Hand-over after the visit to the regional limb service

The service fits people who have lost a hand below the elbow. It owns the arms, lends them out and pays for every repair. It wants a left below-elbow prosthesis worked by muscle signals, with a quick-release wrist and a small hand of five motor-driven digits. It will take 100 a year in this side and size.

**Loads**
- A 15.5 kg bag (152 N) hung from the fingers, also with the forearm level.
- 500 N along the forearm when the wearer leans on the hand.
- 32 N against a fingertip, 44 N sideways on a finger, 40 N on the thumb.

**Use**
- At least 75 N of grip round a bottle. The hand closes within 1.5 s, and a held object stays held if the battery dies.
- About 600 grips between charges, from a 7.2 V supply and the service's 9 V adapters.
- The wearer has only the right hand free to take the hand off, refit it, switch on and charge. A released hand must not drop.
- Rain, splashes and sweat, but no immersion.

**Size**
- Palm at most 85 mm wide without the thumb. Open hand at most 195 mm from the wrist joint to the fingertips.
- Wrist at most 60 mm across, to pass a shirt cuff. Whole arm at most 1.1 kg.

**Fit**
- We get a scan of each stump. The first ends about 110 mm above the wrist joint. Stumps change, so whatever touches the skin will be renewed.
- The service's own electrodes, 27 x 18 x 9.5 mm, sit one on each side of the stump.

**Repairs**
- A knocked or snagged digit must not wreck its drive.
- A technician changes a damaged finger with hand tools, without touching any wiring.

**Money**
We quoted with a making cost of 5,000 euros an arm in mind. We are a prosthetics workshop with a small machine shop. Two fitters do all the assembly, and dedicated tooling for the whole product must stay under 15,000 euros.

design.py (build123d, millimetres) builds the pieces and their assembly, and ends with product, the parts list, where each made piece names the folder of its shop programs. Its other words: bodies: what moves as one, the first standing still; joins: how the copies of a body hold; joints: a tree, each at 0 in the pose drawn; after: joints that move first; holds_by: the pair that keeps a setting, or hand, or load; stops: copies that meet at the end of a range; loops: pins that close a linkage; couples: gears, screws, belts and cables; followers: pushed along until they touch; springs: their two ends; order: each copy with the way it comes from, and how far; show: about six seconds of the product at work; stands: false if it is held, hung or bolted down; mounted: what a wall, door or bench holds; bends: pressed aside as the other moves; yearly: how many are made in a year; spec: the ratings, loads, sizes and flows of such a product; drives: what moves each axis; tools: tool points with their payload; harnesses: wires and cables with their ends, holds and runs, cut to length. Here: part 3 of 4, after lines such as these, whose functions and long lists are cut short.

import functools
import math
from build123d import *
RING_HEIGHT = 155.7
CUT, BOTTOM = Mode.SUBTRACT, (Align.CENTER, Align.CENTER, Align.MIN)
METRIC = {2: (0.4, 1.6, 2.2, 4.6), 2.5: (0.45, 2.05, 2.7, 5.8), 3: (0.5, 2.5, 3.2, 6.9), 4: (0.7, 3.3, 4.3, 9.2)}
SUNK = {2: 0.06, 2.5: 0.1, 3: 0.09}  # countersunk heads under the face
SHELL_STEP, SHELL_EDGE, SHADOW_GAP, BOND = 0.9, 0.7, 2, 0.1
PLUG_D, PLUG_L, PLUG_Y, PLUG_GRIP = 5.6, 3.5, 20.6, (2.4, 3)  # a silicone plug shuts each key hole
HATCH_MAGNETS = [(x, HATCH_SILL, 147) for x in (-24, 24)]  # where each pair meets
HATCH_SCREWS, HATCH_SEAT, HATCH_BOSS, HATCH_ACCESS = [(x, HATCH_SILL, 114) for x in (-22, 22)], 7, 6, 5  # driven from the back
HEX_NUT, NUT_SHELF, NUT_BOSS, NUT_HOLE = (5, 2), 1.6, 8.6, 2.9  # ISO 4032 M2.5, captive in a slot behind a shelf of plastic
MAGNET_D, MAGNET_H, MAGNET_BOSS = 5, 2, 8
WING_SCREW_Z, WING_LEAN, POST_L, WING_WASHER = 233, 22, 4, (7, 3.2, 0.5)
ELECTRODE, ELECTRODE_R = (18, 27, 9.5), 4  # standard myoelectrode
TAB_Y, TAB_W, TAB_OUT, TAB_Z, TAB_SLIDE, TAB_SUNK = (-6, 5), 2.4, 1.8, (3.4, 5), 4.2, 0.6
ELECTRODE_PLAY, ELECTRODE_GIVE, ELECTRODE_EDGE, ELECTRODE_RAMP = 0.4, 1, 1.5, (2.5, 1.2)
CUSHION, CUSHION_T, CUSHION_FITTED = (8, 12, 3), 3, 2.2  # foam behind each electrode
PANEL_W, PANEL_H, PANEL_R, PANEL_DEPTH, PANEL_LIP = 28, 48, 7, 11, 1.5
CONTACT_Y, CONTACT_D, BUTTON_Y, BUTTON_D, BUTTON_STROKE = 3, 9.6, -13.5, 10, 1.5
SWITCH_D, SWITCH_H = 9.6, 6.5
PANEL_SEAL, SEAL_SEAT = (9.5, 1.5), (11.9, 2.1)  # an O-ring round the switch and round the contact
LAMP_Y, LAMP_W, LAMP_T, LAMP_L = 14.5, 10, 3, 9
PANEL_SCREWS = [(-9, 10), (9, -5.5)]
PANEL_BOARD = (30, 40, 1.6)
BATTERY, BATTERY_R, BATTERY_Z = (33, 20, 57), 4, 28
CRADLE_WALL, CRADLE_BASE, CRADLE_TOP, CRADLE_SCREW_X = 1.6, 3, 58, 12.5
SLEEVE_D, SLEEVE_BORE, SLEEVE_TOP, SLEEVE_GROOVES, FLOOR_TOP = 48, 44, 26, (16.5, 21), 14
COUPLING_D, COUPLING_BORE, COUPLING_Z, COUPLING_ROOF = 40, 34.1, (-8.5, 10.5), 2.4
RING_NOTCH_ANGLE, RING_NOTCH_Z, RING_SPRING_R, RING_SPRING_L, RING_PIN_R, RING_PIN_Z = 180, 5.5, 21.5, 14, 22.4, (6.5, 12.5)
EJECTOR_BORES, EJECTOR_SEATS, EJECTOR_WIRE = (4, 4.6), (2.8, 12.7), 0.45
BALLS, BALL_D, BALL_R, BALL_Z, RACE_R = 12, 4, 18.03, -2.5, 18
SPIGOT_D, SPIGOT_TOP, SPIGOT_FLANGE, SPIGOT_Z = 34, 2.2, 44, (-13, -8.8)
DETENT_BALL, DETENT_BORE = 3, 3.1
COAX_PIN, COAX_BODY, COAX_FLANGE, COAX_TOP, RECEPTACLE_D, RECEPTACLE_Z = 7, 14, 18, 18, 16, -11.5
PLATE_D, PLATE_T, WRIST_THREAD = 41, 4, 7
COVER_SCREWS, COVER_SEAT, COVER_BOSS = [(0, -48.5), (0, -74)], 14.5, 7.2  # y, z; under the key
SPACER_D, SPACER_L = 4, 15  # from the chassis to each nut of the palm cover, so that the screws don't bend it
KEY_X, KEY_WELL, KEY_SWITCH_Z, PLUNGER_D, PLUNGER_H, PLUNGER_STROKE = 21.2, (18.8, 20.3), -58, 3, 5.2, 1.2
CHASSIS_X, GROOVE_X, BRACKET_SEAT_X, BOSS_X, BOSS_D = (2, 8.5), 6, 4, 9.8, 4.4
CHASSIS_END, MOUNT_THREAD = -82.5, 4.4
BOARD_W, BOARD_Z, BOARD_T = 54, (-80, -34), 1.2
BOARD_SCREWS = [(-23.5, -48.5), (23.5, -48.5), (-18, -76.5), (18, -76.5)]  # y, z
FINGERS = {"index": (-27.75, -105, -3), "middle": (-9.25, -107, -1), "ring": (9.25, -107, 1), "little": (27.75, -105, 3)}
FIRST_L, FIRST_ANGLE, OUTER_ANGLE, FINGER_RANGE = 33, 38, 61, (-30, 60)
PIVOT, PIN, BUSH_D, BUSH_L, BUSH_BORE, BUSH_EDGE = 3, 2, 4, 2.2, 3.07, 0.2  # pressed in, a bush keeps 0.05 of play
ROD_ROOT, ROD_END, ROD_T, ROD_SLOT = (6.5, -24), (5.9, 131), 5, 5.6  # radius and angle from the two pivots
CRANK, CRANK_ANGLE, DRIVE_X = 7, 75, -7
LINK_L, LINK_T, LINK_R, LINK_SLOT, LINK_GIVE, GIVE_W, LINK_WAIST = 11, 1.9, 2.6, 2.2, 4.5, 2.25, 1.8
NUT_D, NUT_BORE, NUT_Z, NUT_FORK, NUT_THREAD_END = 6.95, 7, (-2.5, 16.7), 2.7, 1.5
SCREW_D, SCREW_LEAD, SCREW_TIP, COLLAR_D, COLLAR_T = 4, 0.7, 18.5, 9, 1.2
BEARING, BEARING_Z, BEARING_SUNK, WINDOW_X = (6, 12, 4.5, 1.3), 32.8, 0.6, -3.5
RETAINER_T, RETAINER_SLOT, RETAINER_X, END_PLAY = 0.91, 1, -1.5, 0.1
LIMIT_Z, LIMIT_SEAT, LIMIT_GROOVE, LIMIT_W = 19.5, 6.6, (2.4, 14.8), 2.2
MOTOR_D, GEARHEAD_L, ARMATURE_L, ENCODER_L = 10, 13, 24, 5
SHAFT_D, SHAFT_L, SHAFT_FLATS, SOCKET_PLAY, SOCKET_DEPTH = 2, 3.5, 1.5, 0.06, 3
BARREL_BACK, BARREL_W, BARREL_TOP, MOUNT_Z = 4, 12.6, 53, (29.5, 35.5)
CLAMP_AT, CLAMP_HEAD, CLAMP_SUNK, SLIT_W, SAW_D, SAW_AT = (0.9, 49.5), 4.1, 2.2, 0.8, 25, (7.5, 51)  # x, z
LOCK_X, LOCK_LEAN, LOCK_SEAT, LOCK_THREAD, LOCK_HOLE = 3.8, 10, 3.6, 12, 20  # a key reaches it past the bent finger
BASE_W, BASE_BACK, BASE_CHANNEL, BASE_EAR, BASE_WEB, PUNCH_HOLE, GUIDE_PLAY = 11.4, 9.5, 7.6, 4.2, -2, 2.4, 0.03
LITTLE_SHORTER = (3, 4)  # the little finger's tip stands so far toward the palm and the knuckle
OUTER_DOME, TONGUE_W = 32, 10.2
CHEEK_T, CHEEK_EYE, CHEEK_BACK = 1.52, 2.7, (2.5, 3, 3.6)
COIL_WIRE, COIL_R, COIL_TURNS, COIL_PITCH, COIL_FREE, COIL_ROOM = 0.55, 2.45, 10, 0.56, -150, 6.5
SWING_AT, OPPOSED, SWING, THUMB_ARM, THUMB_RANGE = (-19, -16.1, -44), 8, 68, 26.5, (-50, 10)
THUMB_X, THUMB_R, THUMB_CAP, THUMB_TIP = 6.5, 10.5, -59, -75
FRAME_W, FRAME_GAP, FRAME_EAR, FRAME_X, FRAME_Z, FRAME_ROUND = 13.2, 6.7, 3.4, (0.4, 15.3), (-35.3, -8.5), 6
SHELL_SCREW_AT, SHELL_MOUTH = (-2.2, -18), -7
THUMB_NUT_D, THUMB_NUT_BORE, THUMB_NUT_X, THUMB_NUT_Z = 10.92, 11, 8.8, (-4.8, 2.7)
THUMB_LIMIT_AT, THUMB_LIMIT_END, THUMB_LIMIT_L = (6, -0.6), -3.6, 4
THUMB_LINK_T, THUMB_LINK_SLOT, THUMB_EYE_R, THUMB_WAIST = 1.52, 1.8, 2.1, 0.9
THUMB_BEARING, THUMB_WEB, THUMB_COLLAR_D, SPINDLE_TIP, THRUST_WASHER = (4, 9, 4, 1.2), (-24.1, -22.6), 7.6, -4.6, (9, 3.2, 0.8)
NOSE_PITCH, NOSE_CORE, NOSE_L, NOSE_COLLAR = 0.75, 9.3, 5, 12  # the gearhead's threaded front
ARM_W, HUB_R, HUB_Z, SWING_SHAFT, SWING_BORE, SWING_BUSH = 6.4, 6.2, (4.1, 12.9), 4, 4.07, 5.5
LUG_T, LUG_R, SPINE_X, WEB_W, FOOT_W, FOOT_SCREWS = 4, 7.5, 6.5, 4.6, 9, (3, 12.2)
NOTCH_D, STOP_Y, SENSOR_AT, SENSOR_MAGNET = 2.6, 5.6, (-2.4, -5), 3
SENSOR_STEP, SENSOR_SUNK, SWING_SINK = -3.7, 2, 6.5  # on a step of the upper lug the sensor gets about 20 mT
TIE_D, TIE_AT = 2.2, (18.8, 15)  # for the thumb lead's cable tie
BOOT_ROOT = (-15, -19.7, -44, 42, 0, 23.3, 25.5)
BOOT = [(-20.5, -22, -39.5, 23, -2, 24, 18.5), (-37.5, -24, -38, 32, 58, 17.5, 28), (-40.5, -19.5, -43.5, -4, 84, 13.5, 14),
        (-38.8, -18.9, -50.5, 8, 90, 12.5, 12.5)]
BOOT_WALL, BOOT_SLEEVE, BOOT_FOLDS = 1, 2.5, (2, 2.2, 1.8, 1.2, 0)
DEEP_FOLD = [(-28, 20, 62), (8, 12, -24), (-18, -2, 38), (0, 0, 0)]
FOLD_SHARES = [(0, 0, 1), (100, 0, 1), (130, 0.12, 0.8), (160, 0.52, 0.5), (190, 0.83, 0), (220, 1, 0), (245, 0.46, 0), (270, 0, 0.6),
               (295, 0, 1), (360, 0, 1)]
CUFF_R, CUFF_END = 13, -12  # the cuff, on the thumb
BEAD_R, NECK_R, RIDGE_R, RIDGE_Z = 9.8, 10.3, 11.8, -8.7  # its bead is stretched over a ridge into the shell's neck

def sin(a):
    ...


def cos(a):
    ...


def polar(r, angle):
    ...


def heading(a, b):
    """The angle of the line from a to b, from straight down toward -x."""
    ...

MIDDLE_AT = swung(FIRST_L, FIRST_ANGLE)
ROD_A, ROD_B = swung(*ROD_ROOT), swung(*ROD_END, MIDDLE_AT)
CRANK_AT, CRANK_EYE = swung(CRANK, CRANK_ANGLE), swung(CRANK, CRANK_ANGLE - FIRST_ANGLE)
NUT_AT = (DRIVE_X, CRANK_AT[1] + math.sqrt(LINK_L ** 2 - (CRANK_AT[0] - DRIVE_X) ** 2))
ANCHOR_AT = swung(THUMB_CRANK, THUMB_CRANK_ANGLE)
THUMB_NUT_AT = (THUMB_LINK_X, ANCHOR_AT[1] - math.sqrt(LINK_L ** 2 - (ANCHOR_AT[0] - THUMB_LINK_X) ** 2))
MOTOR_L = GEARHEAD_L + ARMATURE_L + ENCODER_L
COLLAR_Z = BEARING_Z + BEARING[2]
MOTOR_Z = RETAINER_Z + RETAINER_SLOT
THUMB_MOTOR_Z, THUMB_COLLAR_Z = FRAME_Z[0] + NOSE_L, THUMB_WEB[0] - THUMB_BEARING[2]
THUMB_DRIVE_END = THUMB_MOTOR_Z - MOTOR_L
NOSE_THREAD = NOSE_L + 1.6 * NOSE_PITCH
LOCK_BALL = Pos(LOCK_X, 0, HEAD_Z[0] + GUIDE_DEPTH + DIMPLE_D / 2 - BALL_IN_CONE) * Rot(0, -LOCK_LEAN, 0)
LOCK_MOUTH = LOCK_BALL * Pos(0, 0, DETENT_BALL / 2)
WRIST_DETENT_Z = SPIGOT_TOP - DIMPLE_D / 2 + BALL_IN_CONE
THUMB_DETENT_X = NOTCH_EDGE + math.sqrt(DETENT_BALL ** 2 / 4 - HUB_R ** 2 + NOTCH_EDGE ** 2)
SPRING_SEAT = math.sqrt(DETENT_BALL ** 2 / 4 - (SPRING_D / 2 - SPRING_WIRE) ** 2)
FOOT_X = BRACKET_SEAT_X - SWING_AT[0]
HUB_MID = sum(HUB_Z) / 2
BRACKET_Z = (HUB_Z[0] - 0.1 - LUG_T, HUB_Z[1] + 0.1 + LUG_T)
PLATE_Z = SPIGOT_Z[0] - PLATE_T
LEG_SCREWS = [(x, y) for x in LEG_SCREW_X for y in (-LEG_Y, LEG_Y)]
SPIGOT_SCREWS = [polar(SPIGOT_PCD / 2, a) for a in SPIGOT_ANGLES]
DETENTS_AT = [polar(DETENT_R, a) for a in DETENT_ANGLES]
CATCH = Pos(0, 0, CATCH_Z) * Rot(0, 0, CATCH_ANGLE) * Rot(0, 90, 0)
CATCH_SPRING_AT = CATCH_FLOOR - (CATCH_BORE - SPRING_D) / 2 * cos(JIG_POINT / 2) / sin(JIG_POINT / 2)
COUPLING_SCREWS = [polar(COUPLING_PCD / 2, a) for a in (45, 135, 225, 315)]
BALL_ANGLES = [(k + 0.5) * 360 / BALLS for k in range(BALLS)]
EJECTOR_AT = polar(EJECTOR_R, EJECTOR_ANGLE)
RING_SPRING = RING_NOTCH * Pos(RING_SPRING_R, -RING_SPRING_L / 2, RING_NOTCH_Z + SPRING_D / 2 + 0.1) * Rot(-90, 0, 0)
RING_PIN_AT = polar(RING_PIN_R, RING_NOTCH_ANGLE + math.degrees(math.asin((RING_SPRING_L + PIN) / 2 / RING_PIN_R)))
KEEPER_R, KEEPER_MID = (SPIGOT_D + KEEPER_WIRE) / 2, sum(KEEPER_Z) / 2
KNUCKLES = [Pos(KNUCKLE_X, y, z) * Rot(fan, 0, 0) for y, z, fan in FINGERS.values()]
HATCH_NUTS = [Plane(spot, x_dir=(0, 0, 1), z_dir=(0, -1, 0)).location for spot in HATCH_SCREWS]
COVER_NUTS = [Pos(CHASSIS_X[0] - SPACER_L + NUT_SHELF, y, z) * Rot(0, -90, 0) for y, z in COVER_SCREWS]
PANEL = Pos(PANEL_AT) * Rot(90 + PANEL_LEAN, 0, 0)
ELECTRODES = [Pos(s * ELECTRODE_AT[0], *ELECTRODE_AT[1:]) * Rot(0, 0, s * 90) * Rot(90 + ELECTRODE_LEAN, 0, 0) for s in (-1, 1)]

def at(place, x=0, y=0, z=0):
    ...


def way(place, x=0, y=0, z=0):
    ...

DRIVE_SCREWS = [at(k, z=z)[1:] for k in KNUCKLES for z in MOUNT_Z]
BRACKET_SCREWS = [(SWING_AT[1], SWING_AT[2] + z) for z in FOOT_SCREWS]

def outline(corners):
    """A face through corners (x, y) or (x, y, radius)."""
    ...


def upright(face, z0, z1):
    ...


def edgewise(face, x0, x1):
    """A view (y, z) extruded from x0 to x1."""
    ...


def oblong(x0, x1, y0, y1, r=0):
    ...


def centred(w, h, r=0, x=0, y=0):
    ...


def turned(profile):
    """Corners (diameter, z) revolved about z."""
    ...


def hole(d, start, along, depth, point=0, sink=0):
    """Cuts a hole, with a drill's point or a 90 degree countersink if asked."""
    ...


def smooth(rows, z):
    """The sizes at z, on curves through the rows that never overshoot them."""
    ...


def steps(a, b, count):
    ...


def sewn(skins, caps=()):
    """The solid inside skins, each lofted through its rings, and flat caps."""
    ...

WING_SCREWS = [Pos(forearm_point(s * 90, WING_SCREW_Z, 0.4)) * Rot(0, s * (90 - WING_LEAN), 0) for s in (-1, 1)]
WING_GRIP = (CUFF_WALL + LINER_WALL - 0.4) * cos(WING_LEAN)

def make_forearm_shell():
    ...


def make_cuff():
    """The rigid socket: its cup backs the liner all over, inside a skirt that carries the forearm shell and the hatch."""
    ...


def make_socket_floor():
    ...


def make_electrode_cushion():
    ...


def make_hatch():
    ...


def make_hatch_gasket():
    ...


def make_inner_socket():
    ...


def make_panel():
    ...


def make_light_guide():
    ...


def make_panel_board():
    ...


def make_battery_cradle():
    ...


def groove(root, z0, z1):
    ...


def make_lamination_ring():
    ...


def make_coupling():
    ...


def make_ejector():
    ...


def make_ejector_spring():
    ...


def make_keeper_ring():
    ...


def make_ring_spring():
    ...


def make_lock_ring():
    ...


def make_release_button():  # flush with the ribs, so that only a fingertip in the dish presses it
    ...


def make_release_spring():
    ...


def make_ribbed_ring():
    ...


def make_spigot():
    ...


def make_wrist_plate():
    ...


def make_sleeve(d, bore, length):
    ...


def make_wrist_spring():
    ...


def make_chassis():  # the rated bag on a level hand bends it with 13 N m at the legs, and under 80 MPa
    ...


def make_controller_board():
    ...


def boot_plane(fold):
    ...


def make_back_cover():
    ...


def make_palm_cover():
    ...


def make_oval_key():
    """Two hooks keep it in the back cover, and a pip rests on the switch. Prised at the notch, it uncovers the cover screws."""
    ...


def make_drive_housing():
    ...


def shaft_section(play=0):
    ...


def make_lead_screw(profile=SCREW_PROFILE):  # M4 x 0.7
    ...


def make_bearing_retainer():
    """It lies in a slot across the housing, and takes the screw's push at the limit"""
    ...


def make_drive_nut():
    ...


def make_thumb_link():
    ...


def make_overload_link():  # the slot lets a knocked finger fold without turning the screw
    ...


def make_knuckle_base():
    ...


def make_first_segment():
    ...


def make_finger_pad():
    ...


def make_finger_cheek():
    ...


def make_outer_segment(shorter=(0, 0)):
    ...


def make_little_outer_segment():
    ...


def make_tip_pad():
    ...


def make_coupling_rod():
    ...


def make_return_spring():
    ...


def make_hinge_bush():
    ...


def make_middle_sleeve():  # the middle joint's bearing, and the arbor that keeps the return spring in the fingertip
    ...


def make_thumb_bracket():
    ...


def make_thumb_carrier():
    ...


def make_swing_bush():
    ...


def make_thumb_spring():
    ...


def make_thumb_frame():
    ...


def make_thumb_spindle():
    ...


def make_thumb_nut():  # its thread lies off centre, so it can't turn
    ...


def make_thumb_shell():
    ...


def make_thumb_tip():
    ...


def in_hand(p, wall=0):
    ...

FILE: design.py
def boot_rib(a):
    """The guide points of a curve along the boot, from the hand's skin to the cuff."""
    out = boot_plane(BOOT_ROOT).z_dir
    root, *guides = (boot_plane(f).from_local_coords((f[5] * cos(a), f[6] * sin(a))) for f in (BOOT_ROOT, *BOOT))
    return [next(root + out * t for t in steps(12, -14, 520) if in_hand(root + out * t)),
            *(guide + Vector(shift) * smooth(FOLD_SHARES, a)[0] for guide, shift in zip(guides, DEEP_FOLD))]


@functools.cache
def boot_skins():
    """The boot's outer and inner face, fold by fold, from its sleeve in the covers to its cuff on the thumb."""
    out, count = boot_plane(BOOT_ROOT).z_dir, 4 * len(BOOT_FOLDS)
    angles = steps(0, 360, 28)[:-1]
    ribs, faces = [boot_rib(a) for a in angles], []

    def on_rib(i, t):
        return sum((p * (math.comb(4, k) * t ** k * (1 - t) ** (4 - k)) for k, p in enumerate(ribs[i % len(ribs)])), Vector())

    def sunk(i, k, wall):
        t = k / count
        along, around = on_rib(i, t + 0.01) - on_rib(i, t - 0.01), on_rib(i + 1, t) - on_rib(i - 1, t)
        inward, sleeve = along.cross(around).normalized(), out.cross(around).normalized()
        if k == 0:
            return on_rib(i, 0) + (inward + sleeve) * (wall / (1 + inward.dot(sleeve)))
        depth = min(BOOT_FOLDS[(k - 1) // 4] * smooth(FOLD_SHARES, angles[i])[1], (10 * along.length / 6.5) ** 3)
        return on_rib(i, t) + inward * (wall + depth * (1 - abs(cos(45 * k))))

    def round_thumb(r, z):
        end = boot_plane(BOOT[-1])
        return [end.origin + (rib[-1] - end.origin).normalized() * r + Vector(0, 0, SWING_AT[2] + z - end.origin.Z) for rib in ribs]

    band = [(CUFF_R, SHELL_MOUTH + 0.1), (CUFF_R, CUFF_END + 0.7), (CUFF_R - 0.7, CUFF_END)]
    bead = [(RIDGE_R + 0.1, SHELL_MOUTH + 0.1), (RIDGE_R + 0.1, RIDGE_Z), (BEAD_R, RIDGE_Z), (BEAD_R, CUFF_END)]
    for wall, profile in ((0, band), (BOOT_WALL, bead)):
        rings = [[sunk(i, k, wall) for i in range(len(ribs))] for k in range(count + 1)]
        sleeve = [p - out * (BOOT_SLEEVE + (p - rib[0]).dot(out)) for p, rib in zip(rings[0], ribs)]
        cuff = [rings[-1], *(round_thumb(*corner) for corner in profile)]
        faces.append([[sleeve, rings[0]], *(rings[max(k, 0):k + 5] for k in range(-2, count, 4)), *zip(cuff, cuff[1:])])
    return faces


def make_thumb_boot():
    outer, inner = boot_skins()
    with BuildPart() as boot:
        add(sewn([*outer, [outer[-1][-1], inner[-1][-1]], *inner, [outer[0][0], inner[0][0]]]))
    return boot.part


# ---------------------------------------------------------------- bought parts

# Head diameter, head height, key
CAP = {2: (3.8, 2, 1.5), 2.5: (4.5, 2.5, 2)}
FLAT = {2.5: (5.6, 1.55, 1.5), 3: (6.72, 1.86, 2)}


def make_screw(d, length, head, key):
    """head: its corners (diameter, z), from the shank upward."""
    top = head[-1][1]
    with BuildPart() as screw:
        add(turned([(0, -length), (0.76 * d, -length), (d, 0.12 * d - length), *head, (0, top)]))
        with BuildSketch(Plane.XY.offset(top)):
            if key:
                RegularPolygon(key / 2, 6, major_radius=False)
            else:
                Rectangle(d, 0.5)
                Rectangle(0.5, d)
        extrude(amount=-0.4 * d, mode=CUT)
    return screw.part


def make_cap_screw(d, length):  # ISO 4762
    across_head, high, key = CAP[d]
    return make_screw(d, length, [(d, 0), (across_head, 0), (across_head, high - 0.2), (across_head - 0.4, high)], key)


def make_flat_screw(d, length):  # ISO 10642
    across_head, high, key = FLAT[d]
    return make_screw(d, length, [(d, -high), (across_head, 0)], key)


def make_pan_screw(d, length, across_head, high, key=0):  # ISO 7045, ISO 7049, ISO 7380
    return make_screw(d, length, [(d, 0), (across_head, 0), (across_head, 0.4 * high), (0.85 * across_head, 0.75 * high),
                                  (0.55 * across_head, high)], key)


def make_set_screw(d, length, key):  # ISO 4026
    return make_screw(d, length, [(d, 0)], key)


def make_dowel(d, length):  # ISO 8734
    with BuildPart() as pin:
        Cylinder(d / 2, length, align=BOTTOM)
        chamfer(pin.edges().filter_by(GeomType.CIRCLE), d / 10)
    return pin.part


def make_ball(d):
    with BuildPart() as ball:
        Sphere(d / 2)
    return ball.part


def make_disc(d, high):
    with BuildPart() as disc:
        Cylinder(d / 2, high, align=BOTTOM)
    return disc.part


def make_block(w, d, high, r=0, edge=0):
    with BuildPart() as block:
        add(upright(centred(w, d, r), 0, high))
        if edge:
            fillet(block.edges().group_by(Axis.Z)[-1], edge)
    return block.part


def make_hex_nut():  # ISO 4032
    flats, high = HEX_NUT
    with BuildPart() as nut:
        with BuildSketch():
            RegularPolygon(flats / 2, 6, major_radius=False)
        extrude(amount=high)
        Hole(2.5 / 2)
    return nut.part


def make_finger_motor():
    with BuildPart() as motor:
        add(turned([(SHAFT_D + 0.06, 0), (MOTOR_D - 0.4, 0), (MOTOR_D, 0.2), (MOTOR_D, MOTOR_L - 1), (MOTOR_D - 2, MOTOR_L),
                    (0, MOTOR_L), (0, 4), (SHAFT_D + 0.06, 4)]))
        for z in (GEARHEAD_L, GEARHEAD_L + ARMATURE_L):  # between gearhead, motor and encoder
            groove(MOTOR_D - 0.4, z - 0.2, z + 0.2)
    return motor.part


def make_motor_shaft():
    with BuildPart() as shaft:
        add(turned([(0, -0.5), (SHAFT_D, -0.5), (SHAFT_D, 4), (0, 4)]))
        add(upright(shaft_section(), -SHAFT_L, -0.5))
    return shaft.part


def make_thumb_drive():
    with BuildPart() as drive:
        add(make_finger_motor())
        add(turned([(0, NOSE_L), (NOSE_COLLAR, NOSE_L), (NOSE_COLLAR, NOSE_L + 1), (0, NOSE_L + 1)]))
        add(upright(oblong(-NOSE_COLLAR / 2, -3, -2.4, 2.4, 0.5), MOTOR_L - ENCODER_L + 0.3, MOTOR_L - 3.2))  # lead outlet of the encoder
    return drive.part


def make_shaft_washer(bore, d, high, washer):
    return make_sleeve(d - 0.2, bore, washer)


def make_housing_washer(bore, d, high, washer):  # with the ball cage
    return make_sleeve(d, bore + 0.2, high - washer)


def make_o_ring(bore, cord):
    with BuildPart() as ring:
        Torus((bore + cord) / 2, cord / 2)
    return ring.part


def coax_flange(more=0):
    """With two flats, against turning."""
    disc = Solid.make_cylinder(COAX_FLANGE / 2 + more, 1.5, Plane.XY.offset(FLOOR_TOP))
    return disc & upright(centred(COAX_FLANGE - 3 + 2 * more, 30), 0, 30)


def make_coaxial_plug():
    with BuildPart() as plug:
        add(turned([(0, -9), (COAX_PIN - 1, -9), (COAX_PIN, -8.5), (COAX_PIN, COUPLING_ROOF), (COAX_BODY, COUPLING_ROOF),
                    (COAX_BODY, FLOOR_TOP), (12, FLOOR_TOP), (12, COAX_TOP), (0, COAX_TOP)]))
        add(coax_flange())
    return plug.part


def make_receptacle():
    with BuildPart() as receptacle:
        add(turned([(0, RECEPTACLE_Z), (RECEPTACLE_D - 1, RECEPTACLE_Z), (RECEPTACLE_D, RECEPTACLE_Z + 0.5),
                    (RECEPTACLE_D, SPIGOT_TOP), (0, SPIGOT_TOP)]))
        hole(COAX_PIN + 0.1, (0, 0, SPIGOT_TOP), (0, 0, -1), SPIGOT_TOP + 9.5, sink=COAX_PIN + 1.5)
    return receptacle.part


def make_electrode():
    end, (run, rise) = ELECTRODE[1] / 2, ELECTRODE_RAMP
    with BuildPart() as electrode:
        add(make_block(*ELECTRODE, ELECTRODE_R, ELECTRODE_EDGE))
        for s in (-1, 1):  # the skin slides over a ramp at each end
            add(edgewise(outline([(s * (end - run), 0), (s * end, 0), (s * end, rise)]), -end, end), mode=CUT)
        add([upright(centred(ELECTRODE[0] + 2 * TAB_OUT, TAB_W, 0.6, y=y), *TAB_Z) for y in TAB_Y])
        with GridLocations(0, 8.5, 1, 3):  # two contacts, with the reference between them
            Box(11, 4, 1)
    return electrode.part


def make_key_plug():
    d, end = PLUG_GRIP[0], PLUG_L + PLUG_GRIP[1]
    with BuildPart() as plug:
        add(turned([(0, 0), (PLUG_D - 1, 0), (PLUG_D, 1), (PLUG_D, PLUG_L), (d, PLUG_L), (d, end, 0.8), (0, end)]))
    return plug.part

def make_binding_post():
    with BuildPart() as post:
        add(turned([(0, -1), (7, -1), (9, -0.3), (9, 0), (4, 0), (4, POST_L), (3, POST_L), (3, -0.4), (0, -0.4)]))
    return post.part


def make_charging_contact():
    high = PANEL_DEPTH - 0.2
    with BuildPart() as contact:
        add(turned([(0, 0), (CONTACT_D, 0), (CONTACT_D, high - 0.4), (CONTACT_D - 0.8, high), (4.4, high), (4.4, high - 0.8),
                    (2.4, high - 0.8), (2.4, high), (0, high)]))
    return contact.part


def make_switch_case(w, high, stem, floor, r=0):
    with BuildPart() as case:
        add(upright(centred(w, w, r), 0, high))
        hole(stem + 0.1, (0, 0, high), (0, 0, -1), high - floor)
        hole(stem + 1.1, (0, 0, high - 0.5), (0, 0, -1), high - floor - 0.5)
    return case.part


def make_power_button():
    low, top = 1 + BUTTON_STROKE, PANEL_DEPTH + 0.8
    with BuildPart() as button:
        add(turned([(0, low), (5, low), (5, SWITCH_H - 0.5), (4, SWITCH_H - 0.5), (4, SWITCH_H + BUTTON_STROKE),
                    (BUTTON_D, SWITCH_H + BUTTON_STROKE), (BUTTON_D, top, 0.8), (0, top)]))
    return button.part


def make_key_plunger():
    low = 1 + PLUNGER_STROKE
    with BuildPart() as plunger:
        add(turned([(0, low), (PLUNGER_D + 1, low), (PLUNGER_D + 1, 3), (PLUNGER_D, 3), (PLUNGER_D, PLUNGER_H), (0, PLUNGER_H)]))
    return plunger.part


# ---------------------------------------------------------------- places

def on_pin(place, spot, length):
    """A pin along y, centred on spot (x, z)."""
    return place * Pos(spot[0], -length / 2, spot[1]) * Rot(-90, 0, 0)


def between(place, a, b, thick):
    """A flat link with its first eye at a and its second toward b."""
    return place * Pos(a[0], thick / 2, a[1]) * Rot(0, heading(a, b) + 180, 0) * Rot(90, 0, 0)


def bush_pair(place, width):
    return [place * Pos(0, s * width / 2, 0) * Rot(s * 90, 0, 0) for s in (-1, 1)]


ARM = Pos(0, 0, RING_HEIGHT)
BASES = [ARM * k for k in KNUCKLES]
FIRSTS = [k * Rot(0, FIRST_ANGLE, 0) for k in BASES]
MIDDLES = [k * Pos(MIDDLE_AT[0], 0, MIDDLE_AT[1]) for k in BASES]
OUTERS = [m * Rot(0, OUTER_ANGLE, 0) for m in MIDDLES]
DRIVES = [k * Pos(DRIVE_X, 0, 0) for k in BASES]
BRACKET = ARM * Pos(SWING_AT)
CARRIER = BRACKET * Rot(0, 0, OPPOSED)
THUMB = CARRIER * Pos(-THUMB_ARM, 0, 0)
THUMB_DRIVE = THUMB * Pos(THUMB_X, 0, 0)
SENSOR = Pos(at(CARRIER, *SENSOR_AT, BRACKET_Z[1] - SENSOR_SUNK))
STOP_TIP = (SPINE_X + (STOP_Y - 1.14) * sin(OPPOSED)) / cos(OPPOSED)
BOARD = ARM * Plane.YZ.offset(BOSS_X).location
KEY_SWITCH = BOARD * Pos(0, KEY_SWITCH_Z, BOARD_T)
FRONT = ARM * PANEL
PANEL_BACK = FRONT * Pos(0, 0, -PANEL_DEPTH)
TO_X, FROM_X, OVER = Rot(0, 90, 0), Rot(0, -90, 0), Rot(0, 180, 0)

if __name__ == "__main__":
    housing, base, first, outer = make_drive_housing(), make_knuckle_base(), make_first_segment(), make_outer_segment()
    finger_pad, tip_pad, rod, coil = make_finger_pad(), make_tip_pad(), make_coupling_rod(), make_return_spring()
    motor, shaft, lead_screw, retainer = make_finger_motor(), make_motor_shaft(), make_lead_screw(), make_bearing_retainer()
    nut, link, bush, swing_bush = make_drive_nut(), make_overload_link(), make_hinge_bush(), make_swing_bush()
    shaft_washer, housing_washer, cheek = make_shaft_washer(*BEARING), make_housing_washer(*BEARING), make_finger_cheek()
    knuckle_pin, middle_pin, rod_pin, link_pin = make_dowel(PIVOT, 16), make_dowel(PIVOT, 14), make_dowel(PIN, 10), make_dowel(PIN, 6)
    small_ball, wrist_ball, wrist_spring = make_ball(DETENT_BALL), make_ball(BALL_D), make_wrist_spring()
    lock_screw, clamp_screw = make_set_screw(3, 8, 1.5), make_cap_screw(2, 8)
    mount_screw, wrist_screw, cover_screw = make_flat_screw(2.5, 6), make_flat_screw(3, 10), make_cap_screw(2.5, 30)
    bracket_screw, limit_screw, middle_sleeve = make_flat_screw(2.5, 8), make_cap_screw(2, 4), make_middle_sleeve()
    board_screw, panel_screw, wing_washer = make_pan_screw(2, 5, 4, 1.6), make_pan_screw(2.2, 6.5, 4.2, 1.8), make_sleeve(*WING_WASHER)
    spacer, key_plug, panel_seal = make_sleeve(SPACER_D, METRIC[2.5][2], SPACER_L), make_key_plug(), make_o_ring(*PANEL_SEAL)
    cradle_screw, wing_screw, post = make_cap_screw(2.5, 6), make_pan_screw(3, 4, 5.7, 1.65, 2), make_binding_post()
    magnet, electrode, cushion, hex_nut = make_disc(MAGNET_D, MAGNET_H), make_electrode(), make_electrode_cushion(), make_hex_nut()
    assembly = Compound(children=[
        ARM * make_forearm_shell(),  # Forearm shell-1
        ARM * make_cuff(),  # Cuff-1
        ARM * make_inner_socket(),  # Inner socket-1
        ARM * make_socket_floor(),  # Socket floor-1
        *[ARM * p * Pos(0, 0, ELECTRODE[2] + CUSHION_FITTED - CUSHION_T) * cushion for p in ELECTRODES],  # Electrode cushion
        *[ARM * p * electrode for p in ELECTRODES],  # Electrode
        *[ARM * p * wing_washer for p in WING_SCREWS],  # Socket washer
        *[ARM * p * Pos(0, 0, WING_WASHER[2]) * wing_screw for p in WING_SCREWS],  # Socket screw
        *[ARM * p * Pos(0, 0, -WING_GRIP) * post for p in WING_SCREWS],  # Binding post
        ARM * make_hatch_gasket(),  # Hatch gasket-1
        ARM * make_hatch(),  # Hatch-1
        *[ARM * Pos(p) * Rot(turn, 0, 0) * magnet for turn in (-90, 90) for p in HATCH_MAGNETS],  # Hatch magnet
        *[ARM * p * Pos(0, 0, NUT_SHELF) * hex_nut for p in HATCH_NUTS],  # Hatch nut
        *[ARM * Pos(x, HATCH_SEAT, z) * Rot(-90, 0, 0) * cover_screw for x, _, z in HATCH_SCREWS],  # Hatch screw
        *[ARM * Pos(x, PLUG_Y, z) * Rot(-90, 0, 0) * key_plug for x, _, z in HATCH_SCREWS],  # Key hole plug
        FRONT * make_panel(),  # Panel-1
        FRONT * Pos(0, LAMP_Y + LAMP_T / 2, -0.4 - LAMP_L / 2) * Rot(90, 0, 0) * make_light_guide(),  # Light guide-1
        PANEL_BACK * OVER * make_panel_board(),  # Panel board-1
        *[PANEL_BACK * Pos(x, y, -PANEL_BOARD[2]) * OVER * panel_screw for x, y in PANEL_SCREWS],  # Panel screw
        PANEL_BACK * Pos(0, CONTACT_Y) * make_charging_contact(),  # Charging contact-1
        PANEL_BACK * Pos(0, BUTTON_Y) * make_switch_case(SWITCH_D, SWITCH_H, 4, 1, SWITCH_D / 2),  # Power switch-1
        PANEL_BACK * Pos(0, BUTTON_Y) * make_power_button(),  # Power button-1
        *[PANEL_BACK * Pos(0, y, SEAL_SEAT[1] - PANEL_SEAL[1] / 2) * panel_seal for y in (BUTTON_Y, CONTACT_Y)],  # Panel seal
        ARM * make_battery_cradle(),  # Battery cradle-1
        *[ARM * Pos(s * CRADLE_SCREW_X, 0, FLOOR_TOP + CRADLE_BASE) * cradle_screw for s in (-1, 1)],  # Cradle screw
        ARM * Pos(0, 0, BATTERY_Z) * make_block(*BATTERY, BATTERY_R, 0.2),  # Battery-1
        ARM * make_lamination_ring(),  # Lamination ring-1
        ARM * make_coaxial_plug(),  # Coaxial plug-1
        ARM * make_coupling(),  # Coupling-1
        ARM * CATCH * Pos(0, 0, CATCH_SPRING_AT) * make_release_spring(),  # Release spring-1
        ARM * CATCH * make_release_button(),  # Release button-1
        *[ARM * Pos(*polar(BALL_R, a), BALL_Z) * wrist_ball for a in BALL_ANGLES],  # Wrist ball
        ARM * Pos(*EJECTOR_AT, SPIGOT_TOP) * make_ejector(),  # Ejector-1
        ARM * Pos(*EJECTOR_AT, EJECTOR_SEATS[0]) * make_ejector_spring(),  # Ejector spring-1
        ARM * Pos(0, 0, KEEPER_MID) * make_keeper_ring(),  # Keeper ring-1
        ARM * RING_SPRING * make_ring_spring(),  # Ring spring-1
        ARM * Pos(*RING_PIN_AT, RING_PIN_Z[0]) * link_pin,  # Ring pin-1
        ARM * make_lock_ring(),  # Lock ring-1
        ARM * make_ribbed_ring(),  # Ribbed ring-1
        *[ARM * Pos(x, y, WRIST_DETENT_Z) * small_ball for x, y in DETENTS_AT],  # Detent ball
        *[ARM * Pos(x, y, WRIST_DETENT_Z + SPRING_SEAT) * wrist_spring for x, y in DETENTS_AT],  # Wrist spring
        ARM * make_spigot(),  # Spigot-1
        ARM * make_receptacle(),  # Coaxial receptacle-1
        ARM * Pos(0, 0, PLATE_Z) * make_wrist_plate(),  # Wrist plate-1
        *[ARM * Pos(x, y, SPIGOT_Z[0] - SUNK[3]) * wrist_screw for x, y in LEG_SCREWS],  # Wrist screw
        *[ARM * Pos(x, y, PLATE_Z + SUNK[3]) * OVER * wrist_screw for x, y in SPIGOT_SCREWS],  # Wrist screw
        *[ARM * Pos(x, y, FLOOR_TOP - SUNK[3]) * wrist_screw for x, y in COUPLING_SCREWS],  # Wrist screw
        ARM * make_chassis(),  # Chassis-1
        *[ARM * Pos(CHASSIS_X[1] - SUNK[2.5], y, z) * TO_X * mount_screw for y, z in DRIVE_SCREWS],  # Chassis screw
        *[ARM * Pos(CHASSIS_X[1] - SUNK[2.5], y, z) * TO_X * bracket_screw for y, z in BRACKET_SCREWS],  # Bracket screw
        BOARD * make_controller_board(),  # Controller board-1
        *[BOARD * Pos(y, z, BOARD_T) * board_screw for y, z in BOARD_SCREWS],  # Board screw
        KEY_SWITCH * make_switch_case(6, 3.5, PLUNGER_D, 1),  # Program switch-1
        KEY_SWITCH * make_key_plunger(),  # Program plunger-1
        ARM * make_oval_key(),  # Oval key-1
        ARM * make_back_cover(),  # Back cover-1
        *[ARM * p * Pos(0, 0, NUT_SHELF) * hex_nut for p in COVER_NUTS],  # Cover nut
        *[ARM * Pos(CHASSIS_X[0], y, z) * FROM_X * spacer for y, z in COVER_SCREWS],  # Cover spacer
        ARM * make_palm_cover(),  # Palm cover-1
        *[ARM * Pos(COVER_SEAT, y, z) * TO_X * cover_screw for y, z in COVER_SCREWS],  # Cover screw
        *[k * housing for k in BASES],  # Drive housing
        *[d * Pos(0, 0, MOTOR_Z) * motor for d in DRIVES],  # Finger motor
        *[d * Pos(0, 0, MOTOR_Z) * shaft for d in DRIVES],  # Motor shaft
        *[k * Pos(CLAMP_AT[0], BARREL_W / 2 - CLAMP_SUNK, CLAMP_AT[1]) * Rot(-90, 0, 0) * clamp_screw for k in BASES],  # Clamp screw
        *[d * lead_screw for d in DRIVES],  # Lead screw
        *[d * Pos(0, 0, COLLAR_Z - BEARING[3]) * shaft_washer for d in DRIVES],  # Bearing shaft washer
        *[d * Pos(0, 0, BEARING_Z) * housing_washer for d in DRIVES],  # Bearing housing washer
        *[d * Pos(0, 0, MOTOR_Z - RETAINER_T) * retainer for d in DRIVES],  # Bearing retainer
        *[d * Pos(0, 0, NUT_AT[1]) * nut for d in DRIVES],  # Drive nut
        *[d * Pos(0, LIMIT_SEAT, LIMIT_Z) * Rot(-90, 0, 0) * limit_screw for d in DRIVES],  # Limit screw
        *[between(k, NUT_AT, CRANK_AT, LINK_T) * link for k in BASES],  # Overload link
        *[on_pin(k, NUT_AT, 6) * link_pin for k in BASES],  # Link pin
        *[on_pin(k, CRANK_AT, 6) * link_pin for k in BASES],  # Drive pin
        *[k * base for k in BASES],  # Knuckle base
        *[k * LOCK_BALL * small_ball for k in BASES],  # Lock ball
        *[k * LOCK_BALL * Pos(0, 0, -DETENT_BALL / 2 - 8) * OVER * lock_screw for k in BASES],  # Lock screw
        *[f * first for f in FIRSTS],  # First segment
        *[f * finger_pad for f in FIRSTS],  # Finger pad
        *[on_pin(k, (0, 0), 16) * knuckle_pin for k in BASES],  # Knuckle pin
        *[o * outer for o in OUTERS[:3]],  # Outer segment
        *[o * tip_pad for o in OUTERS[:3]],  # Tip pad
        OUTERS[3] * make_little_outer_segment(),  # Little outer segment-1
        OUTERS[3] * Pos(-LITTLE_SHORTER[0], 0, LITTLE_SHORTER[1]) * tip_pad,  # Tip pad-4
        *[o * Pos(0, y) * Rot(90, 0, 0) * cheek for o in OUTERS for y in (-COIL_ROOM / 2, COIL_ROOM / 2 + CHEEK_T)],  # Finger cheek
        *[on_pin(k, MIDDLE_AT, 14) * middle_pin for k in BASES],  # Middle pin
        *[m * coil for m in MIDDLES],  # Return spring
        *[between(k, ROD_A, ROD_B, ROD_T) * rod for k in BASES],  # Coupling rod
        *[on_pin(k, spot, 10) * rod_pin for k in BASES for spot in (ROD_A, ROD_B)],  # Rod pin
        *[on_pin(m, (0, 0), TONGUE_W) * middle_sleeve for m in MIDDLES],  # Middle sleeve
        *[p * bush for k in BASES for p in bush_pair(k, BASE_W)],  # Hinge bush
        BRACKET * make_thumb_bracket(),  # Thumb bracket-1
        *[BRACKET * Pos(0, 0, z) * turn * swing_bush for z, turn in zip(BRACKET_Z, (Rot(0, 0, 0), OVER))],  # Swing bush
        BRACKET * Pos(THUMB_DETENT_X, 0, HUB_MID) * small_ball,  # Detent ball-7
        BRACKET * Pos(FOOT_X, 0, HUB_MID) * FROM_X * make_thumb_spring(),  # Thumb spring-1
        SENSOR * make_block(4, 3, 1.5),  # Thumb sensor-1
        CARRIER * make_thumb_carrier(),  # Thumb carrier-1
        CARRIER * Pos(0, 0, HUB_MID - 8) * make_dowel(SWING_SHAFT, 16),  # Swing shaft-1
        CARRIER * Pos(STOP_TIP - 12, STOP_Y, HUB_MID) * FROM_X * make_set_screw(3, 12, 1.5),  # Stop screw-1
        CARRIER * Pos(*SENSOR_AT, HUB_Z[1] - MAGNET_H - BOND) * make_disc(SENSOR_MAGNET, MAGNET_H),  # Thumb magnet-1
        *[p * bush for p in bush_pair(THUMB, ARM_W)],  # Hinge bush
        on_pin(THUMB, (0, 0), 12) * make_dowel(PIVOT, 12),  # Thumb pin-1
        THUMB * make_thumb_frame(),  # Thumb frame-1
        THUMB_DRIVE * Pos(0, 0, THUMB_MOTOR_Z) * Rot(180, 0, 0) * make_thumb_drive(),  # Thumb drive-1
        THUMB_DRIVE * Pos(0, 0, THUMB_MOTOR_Z) * Rot(180, 0, 0) * shaft,  # Thumb shaft-1
        THUMB_DRIVE * Pos(0, 0, THUMB_MOTOR_Z) * make_sleeve(*THRUST_WASHER),  # Thrust washer-1
        THUMB_DRIVE * make_thumb_spindle(),  # Thumb spindle-1
        THUMB_DRIVE * Pos(0, 0, THUMB_COLLAR_Z) * make_shaft_washer(*THUMB_BEARING),  # Thumb bearing shaft washer-1
        THUMB_DRIVE * Pos(0, 0, THUMB_WEB[0]) * OVER * make_housing_washer(*THUMB_BEARING),  # Thumb bearing housing washer-1
        THUMB * Pos(THUMB_NUT_X, 0, THUMB_NUT_AT[1]) * make_thumb_nut(),  # Thumb nut-1
        on_pin(THUMB, THUMB_LIMIT_AT, 2 * (THUMB_LIMIT_L - THUMB_LIMIT_END)) * make_dowel(PIN, THUMB_LIMIT_L),  # Thumb limit pin-1
        between(THUMB, THUMB_NUT_AT, ANCHOR_AT, THUMB_LINK_T) * make_thumb_link(),  # Thumb link-1
        on_pin(THUMB, THUMB_NUT_AT, 6) * link_pin,  # Link pin-5
        on_pin(THUMB, ANCHOR_AT, 6) * link_pin,  # Drive pin-5
        THUMB * make_thumb_shell(),  # Thumb shell-1
        THUMB * Pos(SHELL_SCREW_AT[0], 0, SHELL_SCREW_AT[1]) * FROM_X * board_screw,  # Shell screw-1
        THUMB_DRIVE * make_thumb_tip(),  # Thumb tip-1
        ARM * make_thumb_boot(),  # Thumb boot-1
    ])


# ---------------------------------------------------------------- product

def made(name, material, finish, threads=(), **more):
    piece = {"folder": name.lower().replace(" ", "_"), "material": material, "finish": finish, **more}
    return {name: {**piece, "threads": list(threads)} if threads else piece}


def thread(d, start, end, male=False, pitch=None):
    return {"male": male, "d": d, "pitch": pitch or METRIC[d][0], "from": list(start), "to": list(end)}


def dowel(d, length):
    return {"bought": f"hardened dowel pin ISO 8734 {d} x {length}", "material": "stainless steel", "finish": "stainless steel"}


def copies(name, first, last):
    return [f"{name}-{k}" for k in range(first, last + 1)]


def cheeks(n):
    return copies("Finger cheek", 2 * n - 1, 2 * n)


def put(names, coming=None, travel=30, **more):
    step = {"put": [names] if isinstance(names, str) else names, **more}
    return {**step, "from": list(coming), "travel": travel} if coming else step


def hinge(name, on, moves, place, spot, **more):
    return {"name": name, "type": "hinge", "on": on, "moves": moves, "at": at(place, spot[0], 0, spot[1]),
            "axis": way(place, y=1), **more}


def finger_bodies(name, n):
    own = lambda *pieces: [f"{piece}-{n}" for piece in pieces]
    return {name: own("First segment", "Finger pad", "Knuckle pin", "Middle pin", "Drive pin"),
            f"{name} tip": [TIPS[n - 1], f"Rod pin-{2 * n}", *cheeks(n), *own("Tip pad", "Middle sleeve", "Return spring")],
            f"{name} rod": own("Coupling rod"), f"{name} link": own("Overload link"), f"{name} nut": own("Drive nut", "Link pin"),
            f"{name} screw": own("Lead screw", "Motor shaft", "Bearing shaft washer")}


def finger_joints(name, k):
    axis = way(k, z=1)
    return [hinge(name, "palm", name, k, (0, 0), range=list(FINGER_RANGE), after={"thumb": THUMB_RANGE[0]}),
            hinge(f"{name} tip", name, f"{name} tip", k, MIDDLE_AT),
            hinge(f"{name} rod", "palm", f"{name} rod", k, ROD_A),
            {"name": f"{name} nut", "type": "slide", "on": "palm", "moves": f"{name} nut", "at": at(k, DRIVE_X, 0, 20), "axis": axis},
            hinge(f"{name} link", f"{name} nut", f"{name} link", k, NUT_AT),
            {"name": f"{name} screw", "type": "hinge", "on": "palm", "moves": f"{name} screw",
             "at": at(k, DRIVE_X, 0, BEARING_Z + BEARING[2] / 2), "axis": axis}]


def finger_steps(name, n, k):
    up, down, left, right, back = way(k, z=1), way(k, z=-1), way(k, y=-1), way(k, y=1), way(k, x=1)
    first, outer, rod, lock = FIRSTS[n - 1], OUTERS[n - 1], between(k, ROD_A, ROD_B, 0), k * LOCK_BALL
    own = lambda piece: f"{piece}-{n}"
    return [
        {"group": f"{name} nut", "steps": [put(own("Drive nut")), put(own("Overload link"), down), put(own("Link pin"), left)]},
        {"group": f"{name} base", "steps": [
            put(own("Knuckle base")), put(f"Hinge bush-{2 * n - 1}", left), put(f"Hinge bush-{2 * n}", right)]},
        {"group": f"{name} tip", "steps": [
            put(TIPS[n - 1]), put(cheeks(n), way(outer, z=1)), put(own("Return spring"), way(outer, z=1)),
            put(own("Middle sleeve"), left), put(own("Tip pad"), way(outer, x=-1))]},
        {"group": name, "steps": [
            put(f"@{name} base"), put(own("Lock ball"), way(lock, z=1)),
            put(own("Drive housing"), back, aside={own("Lock ball"): way(lock, z=-0.6)}), put(own("Lock screw"), way(lock, z=-1)),
            put([own("Bearing shaft washer"), own("Bearing housing washer")], path=[way(k, z=BEARING_SUNK + 0.2), way(k, x=-20)]),
            put(own("Lead screw"), up, 45), put(own("Bearing retainer"), way(k, x=-1)), put([own("Finger motor"), own("Motor shaft")], up),
            put(own("Clamp screw"), right),
            put(f"@{name} nut", down, 40), put(own("Limit screw"), right),
            put(own("Coupling rod"), way(rod, y=1)), put(f"Rod pin-{2 * n - 1}", left),
            put(own("First segment"), path=[way(rod, *move) for move in ((0.9, 11), (0, 6), (-0.9, 7), (0, 20))]),
            put(own("Knuckle pin"), left), put(own("Drive pin"), left), put(own("Finger pad"), way(first, x=-1)),
            put(f"@{name} tip", way(outer, z=-1)), put(own("Middle pin"), left), put(f"Rod pin-{2 * n}", left)]}]


DIGITS = [(name, n, k) for n, (name, k) in enumerate(zip(FINGERS, BASES), 1)]
DETENTS = [(f"wrist detent {n}", n, spot) for n, spot in enumerate(DETENTS_AT, 1)]
TIPS = [*copies("Outer segment", 1, 3), "Little outer segment-1"]
UP, DOWN, BACK, PALM = [0, 0, 1], [0, 0, -1], [1, 0, 0], [-1, 0, 0]
HARD, SOFT, CAST, BRONZE, RACE = "aluminium 7075-T6", "aluminium 6061-T6", "aluminium A356", "phosphor bronze", "stainless steel 420"
SPRING = "stainless steel 304"
BLACK, GLOSS, ANODISED, RUBBER = "#161616 paint", "#050505 paint", "#141414 anodised aluminium", "black rubber"
FINGER_MOTOR = "gearmotor 10 x 42 mm: coreless DC motor 1024, 6 V 4.6 mNm, planetary gearbox 16:1, encoder"
THUMB_MOTOR = FINGER_MOTOR + ", threaded front"
THRUST, THUMB_THRUST = "thrust ball bearing F6-12M, 6 x 12 x 4.5, 1590 N static", "thrust ball bearing F4-9M, 4 x 9 x 4, 640 N static"
COAXIAL = "coaxial wrist connector, slip ring with 4 contacts, 12 V 5 A"
POWER_SWITCH = "sealed latching push switch IP67, 9.6 mm round, with cap, 30 V 0.1 A"
KEY_SWITCH_NAME, KEY_STROKE = "long-travel tactile switch 6 x 6 x 5.2 with soft actuator, 12 V 50 mA", KEY_X - KEY_WELL[1]
THUMB_SIDE, THUMB_FAR, OUTWARD = way(THUMB, y=-1), way(THUMB, y=1), way(THUMB, x=-1)


def grip(index, others, thumb, seconds):
    return {"move": {"index": index, "middle": others[0], "ring": others[1], "little": others[1], "thumb": thumb}, "seconds": seconds}


# ---------------------------------------------------------------- wiring

def motor_nets(name):
    """Motor, then the encoder's supply and its two tracks."""
    return [net.format(name.upper()) for net in ("{}_M1", "{}_M2", "GND", "+3V3", "{}_A", "{}_B")]


def socket(board, n, **more):
    return {"board": f"{board} board-1", "ref": f"J{n}", **more}


def outlet(copy, place, spot, out, row, pitch):
    return {"on": copy, "by": "lead", "at": at(place, *spot), "out": way(place, *out), "row": way(place, *row), "pitch": pitch}


def stuck(copy, place, spot, **more):
    return {"by": "tape", "on": copy, "at": at(place, *spot), "along": UP, **more}


def led(place, *spots):
    return [at(place, *spot) for spot in spots]


def wires(nets, kinds, end="unit", first=1):
    return [[net, f"plug.{first + k}", f"{end}.{k + 1}", *kind] for k, (net, kind) in enumerate(zip(nets, kinds))]


def lead(name, after, plug, unit, via, nets, kinds, cover="twisted", **holds):
    return {"name": name, "after": after, "ends": {"plug": plug, "unit": unit}, "holds": holds,
            "runs": [{"via": ["unit", *via, "plug"], "cover": cover}], "wires": wires(nets, kinds)}


def finger_lead(name, n, length, via):
    motor = outlet(f"Finger motor-{n}", DRIVES[n - 1], (3, 0, MOTOR_Z + MOTOR_L), UP, (0, 1, 0), 0.75)
    return lead(f"{name.title()} lead", "Board screw-4", socket("Controller", n + 1, keyed="each lead reaches only its own socket"), motor,
                [length, *led(ARM, *via)], motor_nets(name), MOTOR_WIRES)


# Rails. VBAT: the battery, 7.2 V, through a 3 A fuse and the power switch's transistor on the panel board, and through the
# coaxial slip ring to the controller. Its five bridges trip just above the 1 A that each motor grips with, and the digits clamp
# in turn, three at most: 3.2 A for a moment.
# The power button cuts this rail, and so does the charger. The lead screws lock themselves, so no brake needs current.
# CHARGE: 9 V from the magnetic contact. The panel board's charger limits it to 0.4 A and 8.4 V, stops when the cells are full,
# and pauses while the pack's thermistor (NTC) is too cold or too hot.
# SENSORS: VBAT behind a 100 mA fuse, for the two electrodes; their signals OPEN and CLOSE reach the controller's analogue inputs.
# +3V3: the controller's regulator, 150 mA, for logic, radio, vibrator, the five encoders and the thumb's swing sensor.
WRIST_NETS = ["VBAT", "GND", "OPEN", "CLOSE"]
POWER_WIRES = [("AWG24 red flex", 2), ("AWG24 black flex", 2), ("AWG28 white flex", 0.01), ("AWG28 yellow flex", 0.01)]
SENSOR_WIRES = [(f"AWG32 {colour} flex", 0.01) for colour in ("red", "black", "white")]
MOTOR_WIRES = [("AWG30 red flex", 0.3), ("AWG30 black flex", 0.3),
               *((f"AWG32 {c} flex", 0.01) for c in ("blue", "orange", "yellow", "green"))]
HARNESSES = [
    finger_lead("index", 1, 30, [(-2, -23.5, -21.5), (7, -23, -23.5)]), finger_lead("middle", 2, 34, [(-2, -7, -22), (11, -7.5, -24)]),
    finger_lead("ring", 3, 34, [(-2, 7, -22), (11, 7.5, -24)]), finger_lead("little", 4, 30, [(-2, 22.5, -21.5), (7, 21, -23)]),
    {"name": "Thumb lead", "after": "@thumb nut",
     "ends": {"plug": socket("Controller", 6, after="Drive pin-5"),
              "unit": outlet("Thumb drive-1", THUMB_DRIVE, (-5.5, 0, THUMB_DRIVE_END + ENCODER_L - 0.3), UP, (0, 1, 0), 0.75),
              "sensor": outlet("Thumb sensor-1", SENSOR, (2, 0, 0.75), BACK, (0, 1, 0), 0.9)},
     "holds": {"frame": stuck("Thumb frame-1", THUMB, (THUMB_X, 7.8, -16), by="glue"),
               "bracket": {"tie": "Thumb bracket-1", "at": at(BRACKET, TIE_AT[0], -2, BRACKET_Z[1] + 1.6), "along": BACK,
                           "after": "Drive pin-5"}},
     "runs": [["unit", 54, *led(THUMB, (1.5, 4.5, -52), (THUMB_X, 7.6, -40)), "frame"],
              {"via": ["frame", 71, *led(THUMB, (5, 8, -4), (8, 5.5, 8), (12, -4, 14), (21, -6, 18.5)), "bracket"], "cover": "sleeve"},
              ["bracket", 39, *led(ARM, (8, -19.8, -23.8), (14, -18, -26.5), (16, -14, -37)), "plug"],
              {"via": ["sensor", 20, "bracket"], "cover": "shrink"}],
     "wires": wires(motor_nets("thumb"), MOTOR_WIRES) + wires(["+3V3", "GND", "SWING"], SENSOR_WIRES, "sensor", 7)},
    lead("Hand supply", "Coaxial receptacle-1", socket("Controller", 1, after="Board screw-4", fitted_in_place=True),
         outlet("Coaxial receptacle-1", ARM, (0, 0, RECEPTACLE_Z), DOWN, (0, -1, 0), 2), [25, *led(ARM, (7, 0, -22))],
         WRIST_NETS, POWER_WIRES),
    lead("Wrist lead", "Coaxial plug-1", socket("Panel", 2, fitted_in_place=True),
         outlet("Coaxial plug-1", ARM, (0, 2, COAX_TOP), UP, BACK, 2),
         [45, *led(ARM, (0, -5, 23.5), (0, -13, 25)), "cradle", 115, *led(ARM, (14, -18, 62), (18, -17, 42), (6, -21, 45), (5, -21, 80))],
         WRIST_NETS, POWER_WIRES, cradle=stuck("Battery cradle-1", ARM, (0, -13.3, 50), after="Battery-1")),
    lead("Battery lead", "Battery-1", socket("Panel", 1, ref="BT1", amps=3),
         outlet("Battery-1", ARM, (8, 4, BATTERY_Z + BATTERY[2]), UP, (0, 1, 0), 2),
         [80, *led(ARM, (-4, 2, 93), (-17, -10, 88), (-15, -18, 76), (-8, -20, 80))], ["CELLS", "GND", "NTC"], POWER_WIRES),
    *[lead(f"{net.title()} electrode lead", f"Electrode-{n}", socket("Panel", n + 2, keyed="each socket faces its own electrode"),
           outlet(f"Electrode-{n}", ARM * place, (0, -ELECTRODE[1] / 2, 6.5), (0, -1, 0), BACK, 1),
           [90, *led(ARM, (s * 27.5, 3, 114), (s * 26, -3, 89), (s * 27, -6, 113), (s * 23, -13, 121), (s * 20, -21, 121))],
           ["SENSORS", "GND", net], SENSOR_WIRES)
      for n, s, net, place in zip((1, 2), (-1, 1), WRIST_NETS[2:], ELECTRODES)],
]

product = {
    "name": "Myoelectric forearm prosthesis with five-motor hand",
    "yearly": 100,
    "pieces": {
        **made("Forearm shell", "PETG", BLACK), **made("Cuff", "nylon PA12", "#c9cacc paint"), **made("Hatch", "PETG", BLACK),
        **made("Inner socket", "silicone", "#d8742c plastic"), **made("Panel", "PETG", "#2a2a2a paint"),
        **made("Light guide", "acrylic", "#0e1013 plastic"), **made("Panel board", "FR4", "green"),
        **made("Battery cradle", "PETG", "black plastic"), **made("Socket floor", "PETG", "black plastic"),
        **made("Electrode cushion", "foam", "black foam"),
        **made("Release button", "stainless steel 303", "stainless steel"), **made("Release spring", SPRING, "stainless steel"),
        **made("Ejector", "stainless steel 303", "stainless steel"), **made("Ejector spring", SPRING, "stainless steel"),

        **made("Ring spring", SPRING, "stainless steel"), **made("Keeper ring", SPRING, "stainless steel"),
        **made("Lamination ring", SOFT, "#c9cacc anodised aluminium",
               [thread(2.5, (s * CRADLE_SCREW_X, 0, FLOOR_TOP), (s * CRADLE_SCREW_X, 0, COUPLING_Z[1])) for s in (-1, 1)]),
        **made("Coupling", HARD, ANODISED, [thread(3, (*p, COUPLING_Z[1]), (*p, COUPLING_ROOF)) for p in COUPLING_SCREWS]),
        **made("Lock ring", RACE, "stainless steel"), **made("Ribbed ring", "PETG", "#1c1c1c plastic"),
        **made("Spigot", RACE, "blackened steel",
               [thread(3, (*p, SPIGOT_Z[0]), (*p, SPIGOT_Z[0] + WRIST_THREAD)) for p in SPIGOT_SCREWS]),
        **made("Wrist spring", SPRING, "stainless steel"), **made("Wrist plate", HARD, "aluminium"),
        **made("Chassis", HARD, "aluminium",
               [thread(3, (*p, PLATE_Z), (*p, PLATE_Z - WRIST_THREAD)) for p in LEG_SCREWS]
               + [thread(2, (BOSS_X, *p), (CHASSIS_X[0], *p)) for p in BOARD_SCREWS]),
        **made("Controller board", "FR4", "green"), **made("Back cover", "PETG", "#1d1d1d paint"),
        **made("Palm cover", "PETG", "#1d1d1d paint"), **made("Oval key", "PETG", GLOSS),
        **made("Drive housing", HARD, ANODISED,
               [thread(2, (CLAMP_AT[0], -SLIT_W / 2, CLAMP_AT[1]), (CLAMP_AT[0], -BARREL_W / 2, CLAMP_AT[1])),
                thread(2, (DRIVE_X, LIMIT_SEAT, LIMIT_Z), (DRIVE_X, NUT_BORE / 2, LIMIT_Z))]
               + [thread(2.5, (BARREL_BACK, 0, z), (BARREL_BACK - MOUNT_THREAD, 0, z)) for z in MOUNT_Z]),
        **made("Lead screw", "stainless steel 303", "stainless steel", [thread(4, (0, 0, SCREW_TIP), (0, 0, BEARING_Z), male=True)]),
        **made("Thumb spindle", "stainless steel 303", "stainless steel", [thread(4, (0, 0, SPINDLE_TIP), (0, 0, THUMB_WEB[0]), male=True)]),
        **made("Thumb nut", BRONZE, "bronze", [thread(4, *((THUMB_X - THUMB_NUT_X, 0, z) for z in THUMB_NUT_Z))]),
        **made("Bearing retainer", BRONZE, "bronze"),
        **made("Drive nut", BRONZE, "bronze", [thread(4, (0, 0, NUT_Z[1]), (0, 0, NUT_THREAD_END))]),
        **made("Overload link", BRONZE, "bronze"), **made("Thumb link", BRONZE, "bronze"),
        # The foundry ages the bases to T6 and tempers the first segments to 30 HRC before they are reamed
        **made("Knuckle base", CAST, "polished aluminium", [thread(3, at(LOCK_MOUTH, z=-LOCK_SEAT), at(LOCK_MOUTH, z=-LOCK_THREAD))]),
        **made("First segment", "alloy steel 42CrMo4", "nickel"),
        **made("Outer segment", "PETG", "#0c0c0c plastic"), **made("Little outer segment", "PETG", "#0c0c0c plastic"),
        **made("Finger cheek", HARD, "aluminium"), **made("Coupling rod", "acetal (POM)", "black plastic"),
        **made("Finger pad", "rubber NBR", RUBBER), **made("Tip pad", "rubber NBR", RUBBER),
        **made("Return spring", "spring steel", "zinc steel"),
        **made("Hinge bush", BRONZE, "bronze"), **made("Middle sleeve", BRONZE, "bronze"), **made("Swing bush", BRONZE, "bronze"),
        **made("Thumb bracket", HARD, "aluminium", [thread(2.5, (FOOT_X, 0, z), (FOOT_X - MOUNT_THREAD, 0, z)) for z in FOOT_SCREWS]),
        **made("Thumb carrier", RACE, "stainless steel", [thread(3, (-4.5, STOP_Y, HUB_MID), (4, STOP_Y, HUB_MID))]),
        **made("Thumb spring", SPRING, "stainless steel"),
        **made("Thumb frame", HARD, ANODISED,
               [thread(MOTOR_D, (THUMB_X, 0, FRAME_Z[0]), (THUMB_X, 0, FRAME_Z[0] + NOSE_THREAD), pitch=NOSE_PITCH),
                thread(2, *((x, 0, SHELL_SCREW_AT[1]) for x in (FRAME_X[0], THUMB_NUT_X - THUMB_NUT_BORE / 2)))]),
        **made("Thumb shell", "PETG", GLOSS), **made("Thumb tip", "rubber NBR", RUBBER), **made("Thumb boot", "rubber CR", RUBBER),
        "Finger motor": {"bought": FINGER_MOTOR, "finish": "steel", "material": "steel", "grams": 16},
        "Motor shaft": {"bought": FINGER_MOTOR, "finish": "steel", "material": "steel", "grams": 0.2},
        "Thumb drive": {"bought": THUMB_MOTOR, "finish": "steel", "material": "steel", "grams": 16.5,
                        "threads": [thread(MOTOR_D, (0, 0, NOSE_L), (0, 0, 0), True, NOSE_PITCH)]},
        "Thumb shaft": {"bought": THUMB_MOTOR, "finish": "steel", "material": "steel", "grams": 0.2},
        "Battery": {"bought": "lithium-ion battery pack 7.2 V 1150 mAh, two cells 57 x 33 x 10, with protection and thermistor",
                    "finish": "white plastic", "grams": 62},
        "Electrode": {"bought": "myoelectric sensor 27 x 18 x 9.5 with amplifier and suspension tabs, 5 to 9 V", "finish": "grey plastic",
                      "grams": 4.5},
        "Hatch gasket": {"bought": "self-adhesive closed-cell foam tape 3 x 1", "finish": "black foam", "material": "foam", "grams": 0.2},
        "Key hole plug": {"bought": "silicone pull plug for a 5 mm hole", "finish": RUBBER, "material": "silicone", "grams": 0.1},
        "Panel seal": {"bought": "ORING 9.5x1.5"},
        "Coaxial plug": {"bought": COAXIAL, "finish": "black plastic", "grams": 7},
        "Coaxial receptacle": {"bought": COAXIAL, "finish": "black plastic", "grams": 5},
        "Charging contact": {"bought": "magnetic charging connector 9.6 mm, 2 poles, 12 V 2 A", "finish": "nickel", "grams": 3},
        "Power switch": {"bought": POWER_SWITCH, "finish": "black plastic", "grams": 0.6},
        "Power button": {"bought": POWER_SWITCH, "finish": "#333030 plastic", "grams": 0.4},
        "Program switch": {"bought": KEY_SWITCH_NAME, "finish": "black plastic", "grams": 0.2},
        "Program plunger": {"bought": KEY_SWITCH_NAME, "finish": "black plastic", "grams": 0.1},
        "Thumb sensor": {"bought": "Hall sensor 3.3 V, switching at 6 mT, flat TO-92, with leads", "finish": "black plastic", "grams": 0.1},
        "Wrist ball": {"bought": "BALL 4"}, "Detent ball": {"bought": "BALL 3"}, "Lock ball": {"bought": "BALL 3"},
        "Bearing shaft washer": {"bought": THRUST, "finish": "steel", "material": "steel", "grams": 0.8},
        "Bearing housing washer": {"bought": THRUST, "finish": "steel", "material": "steel", "grams": 1.4},
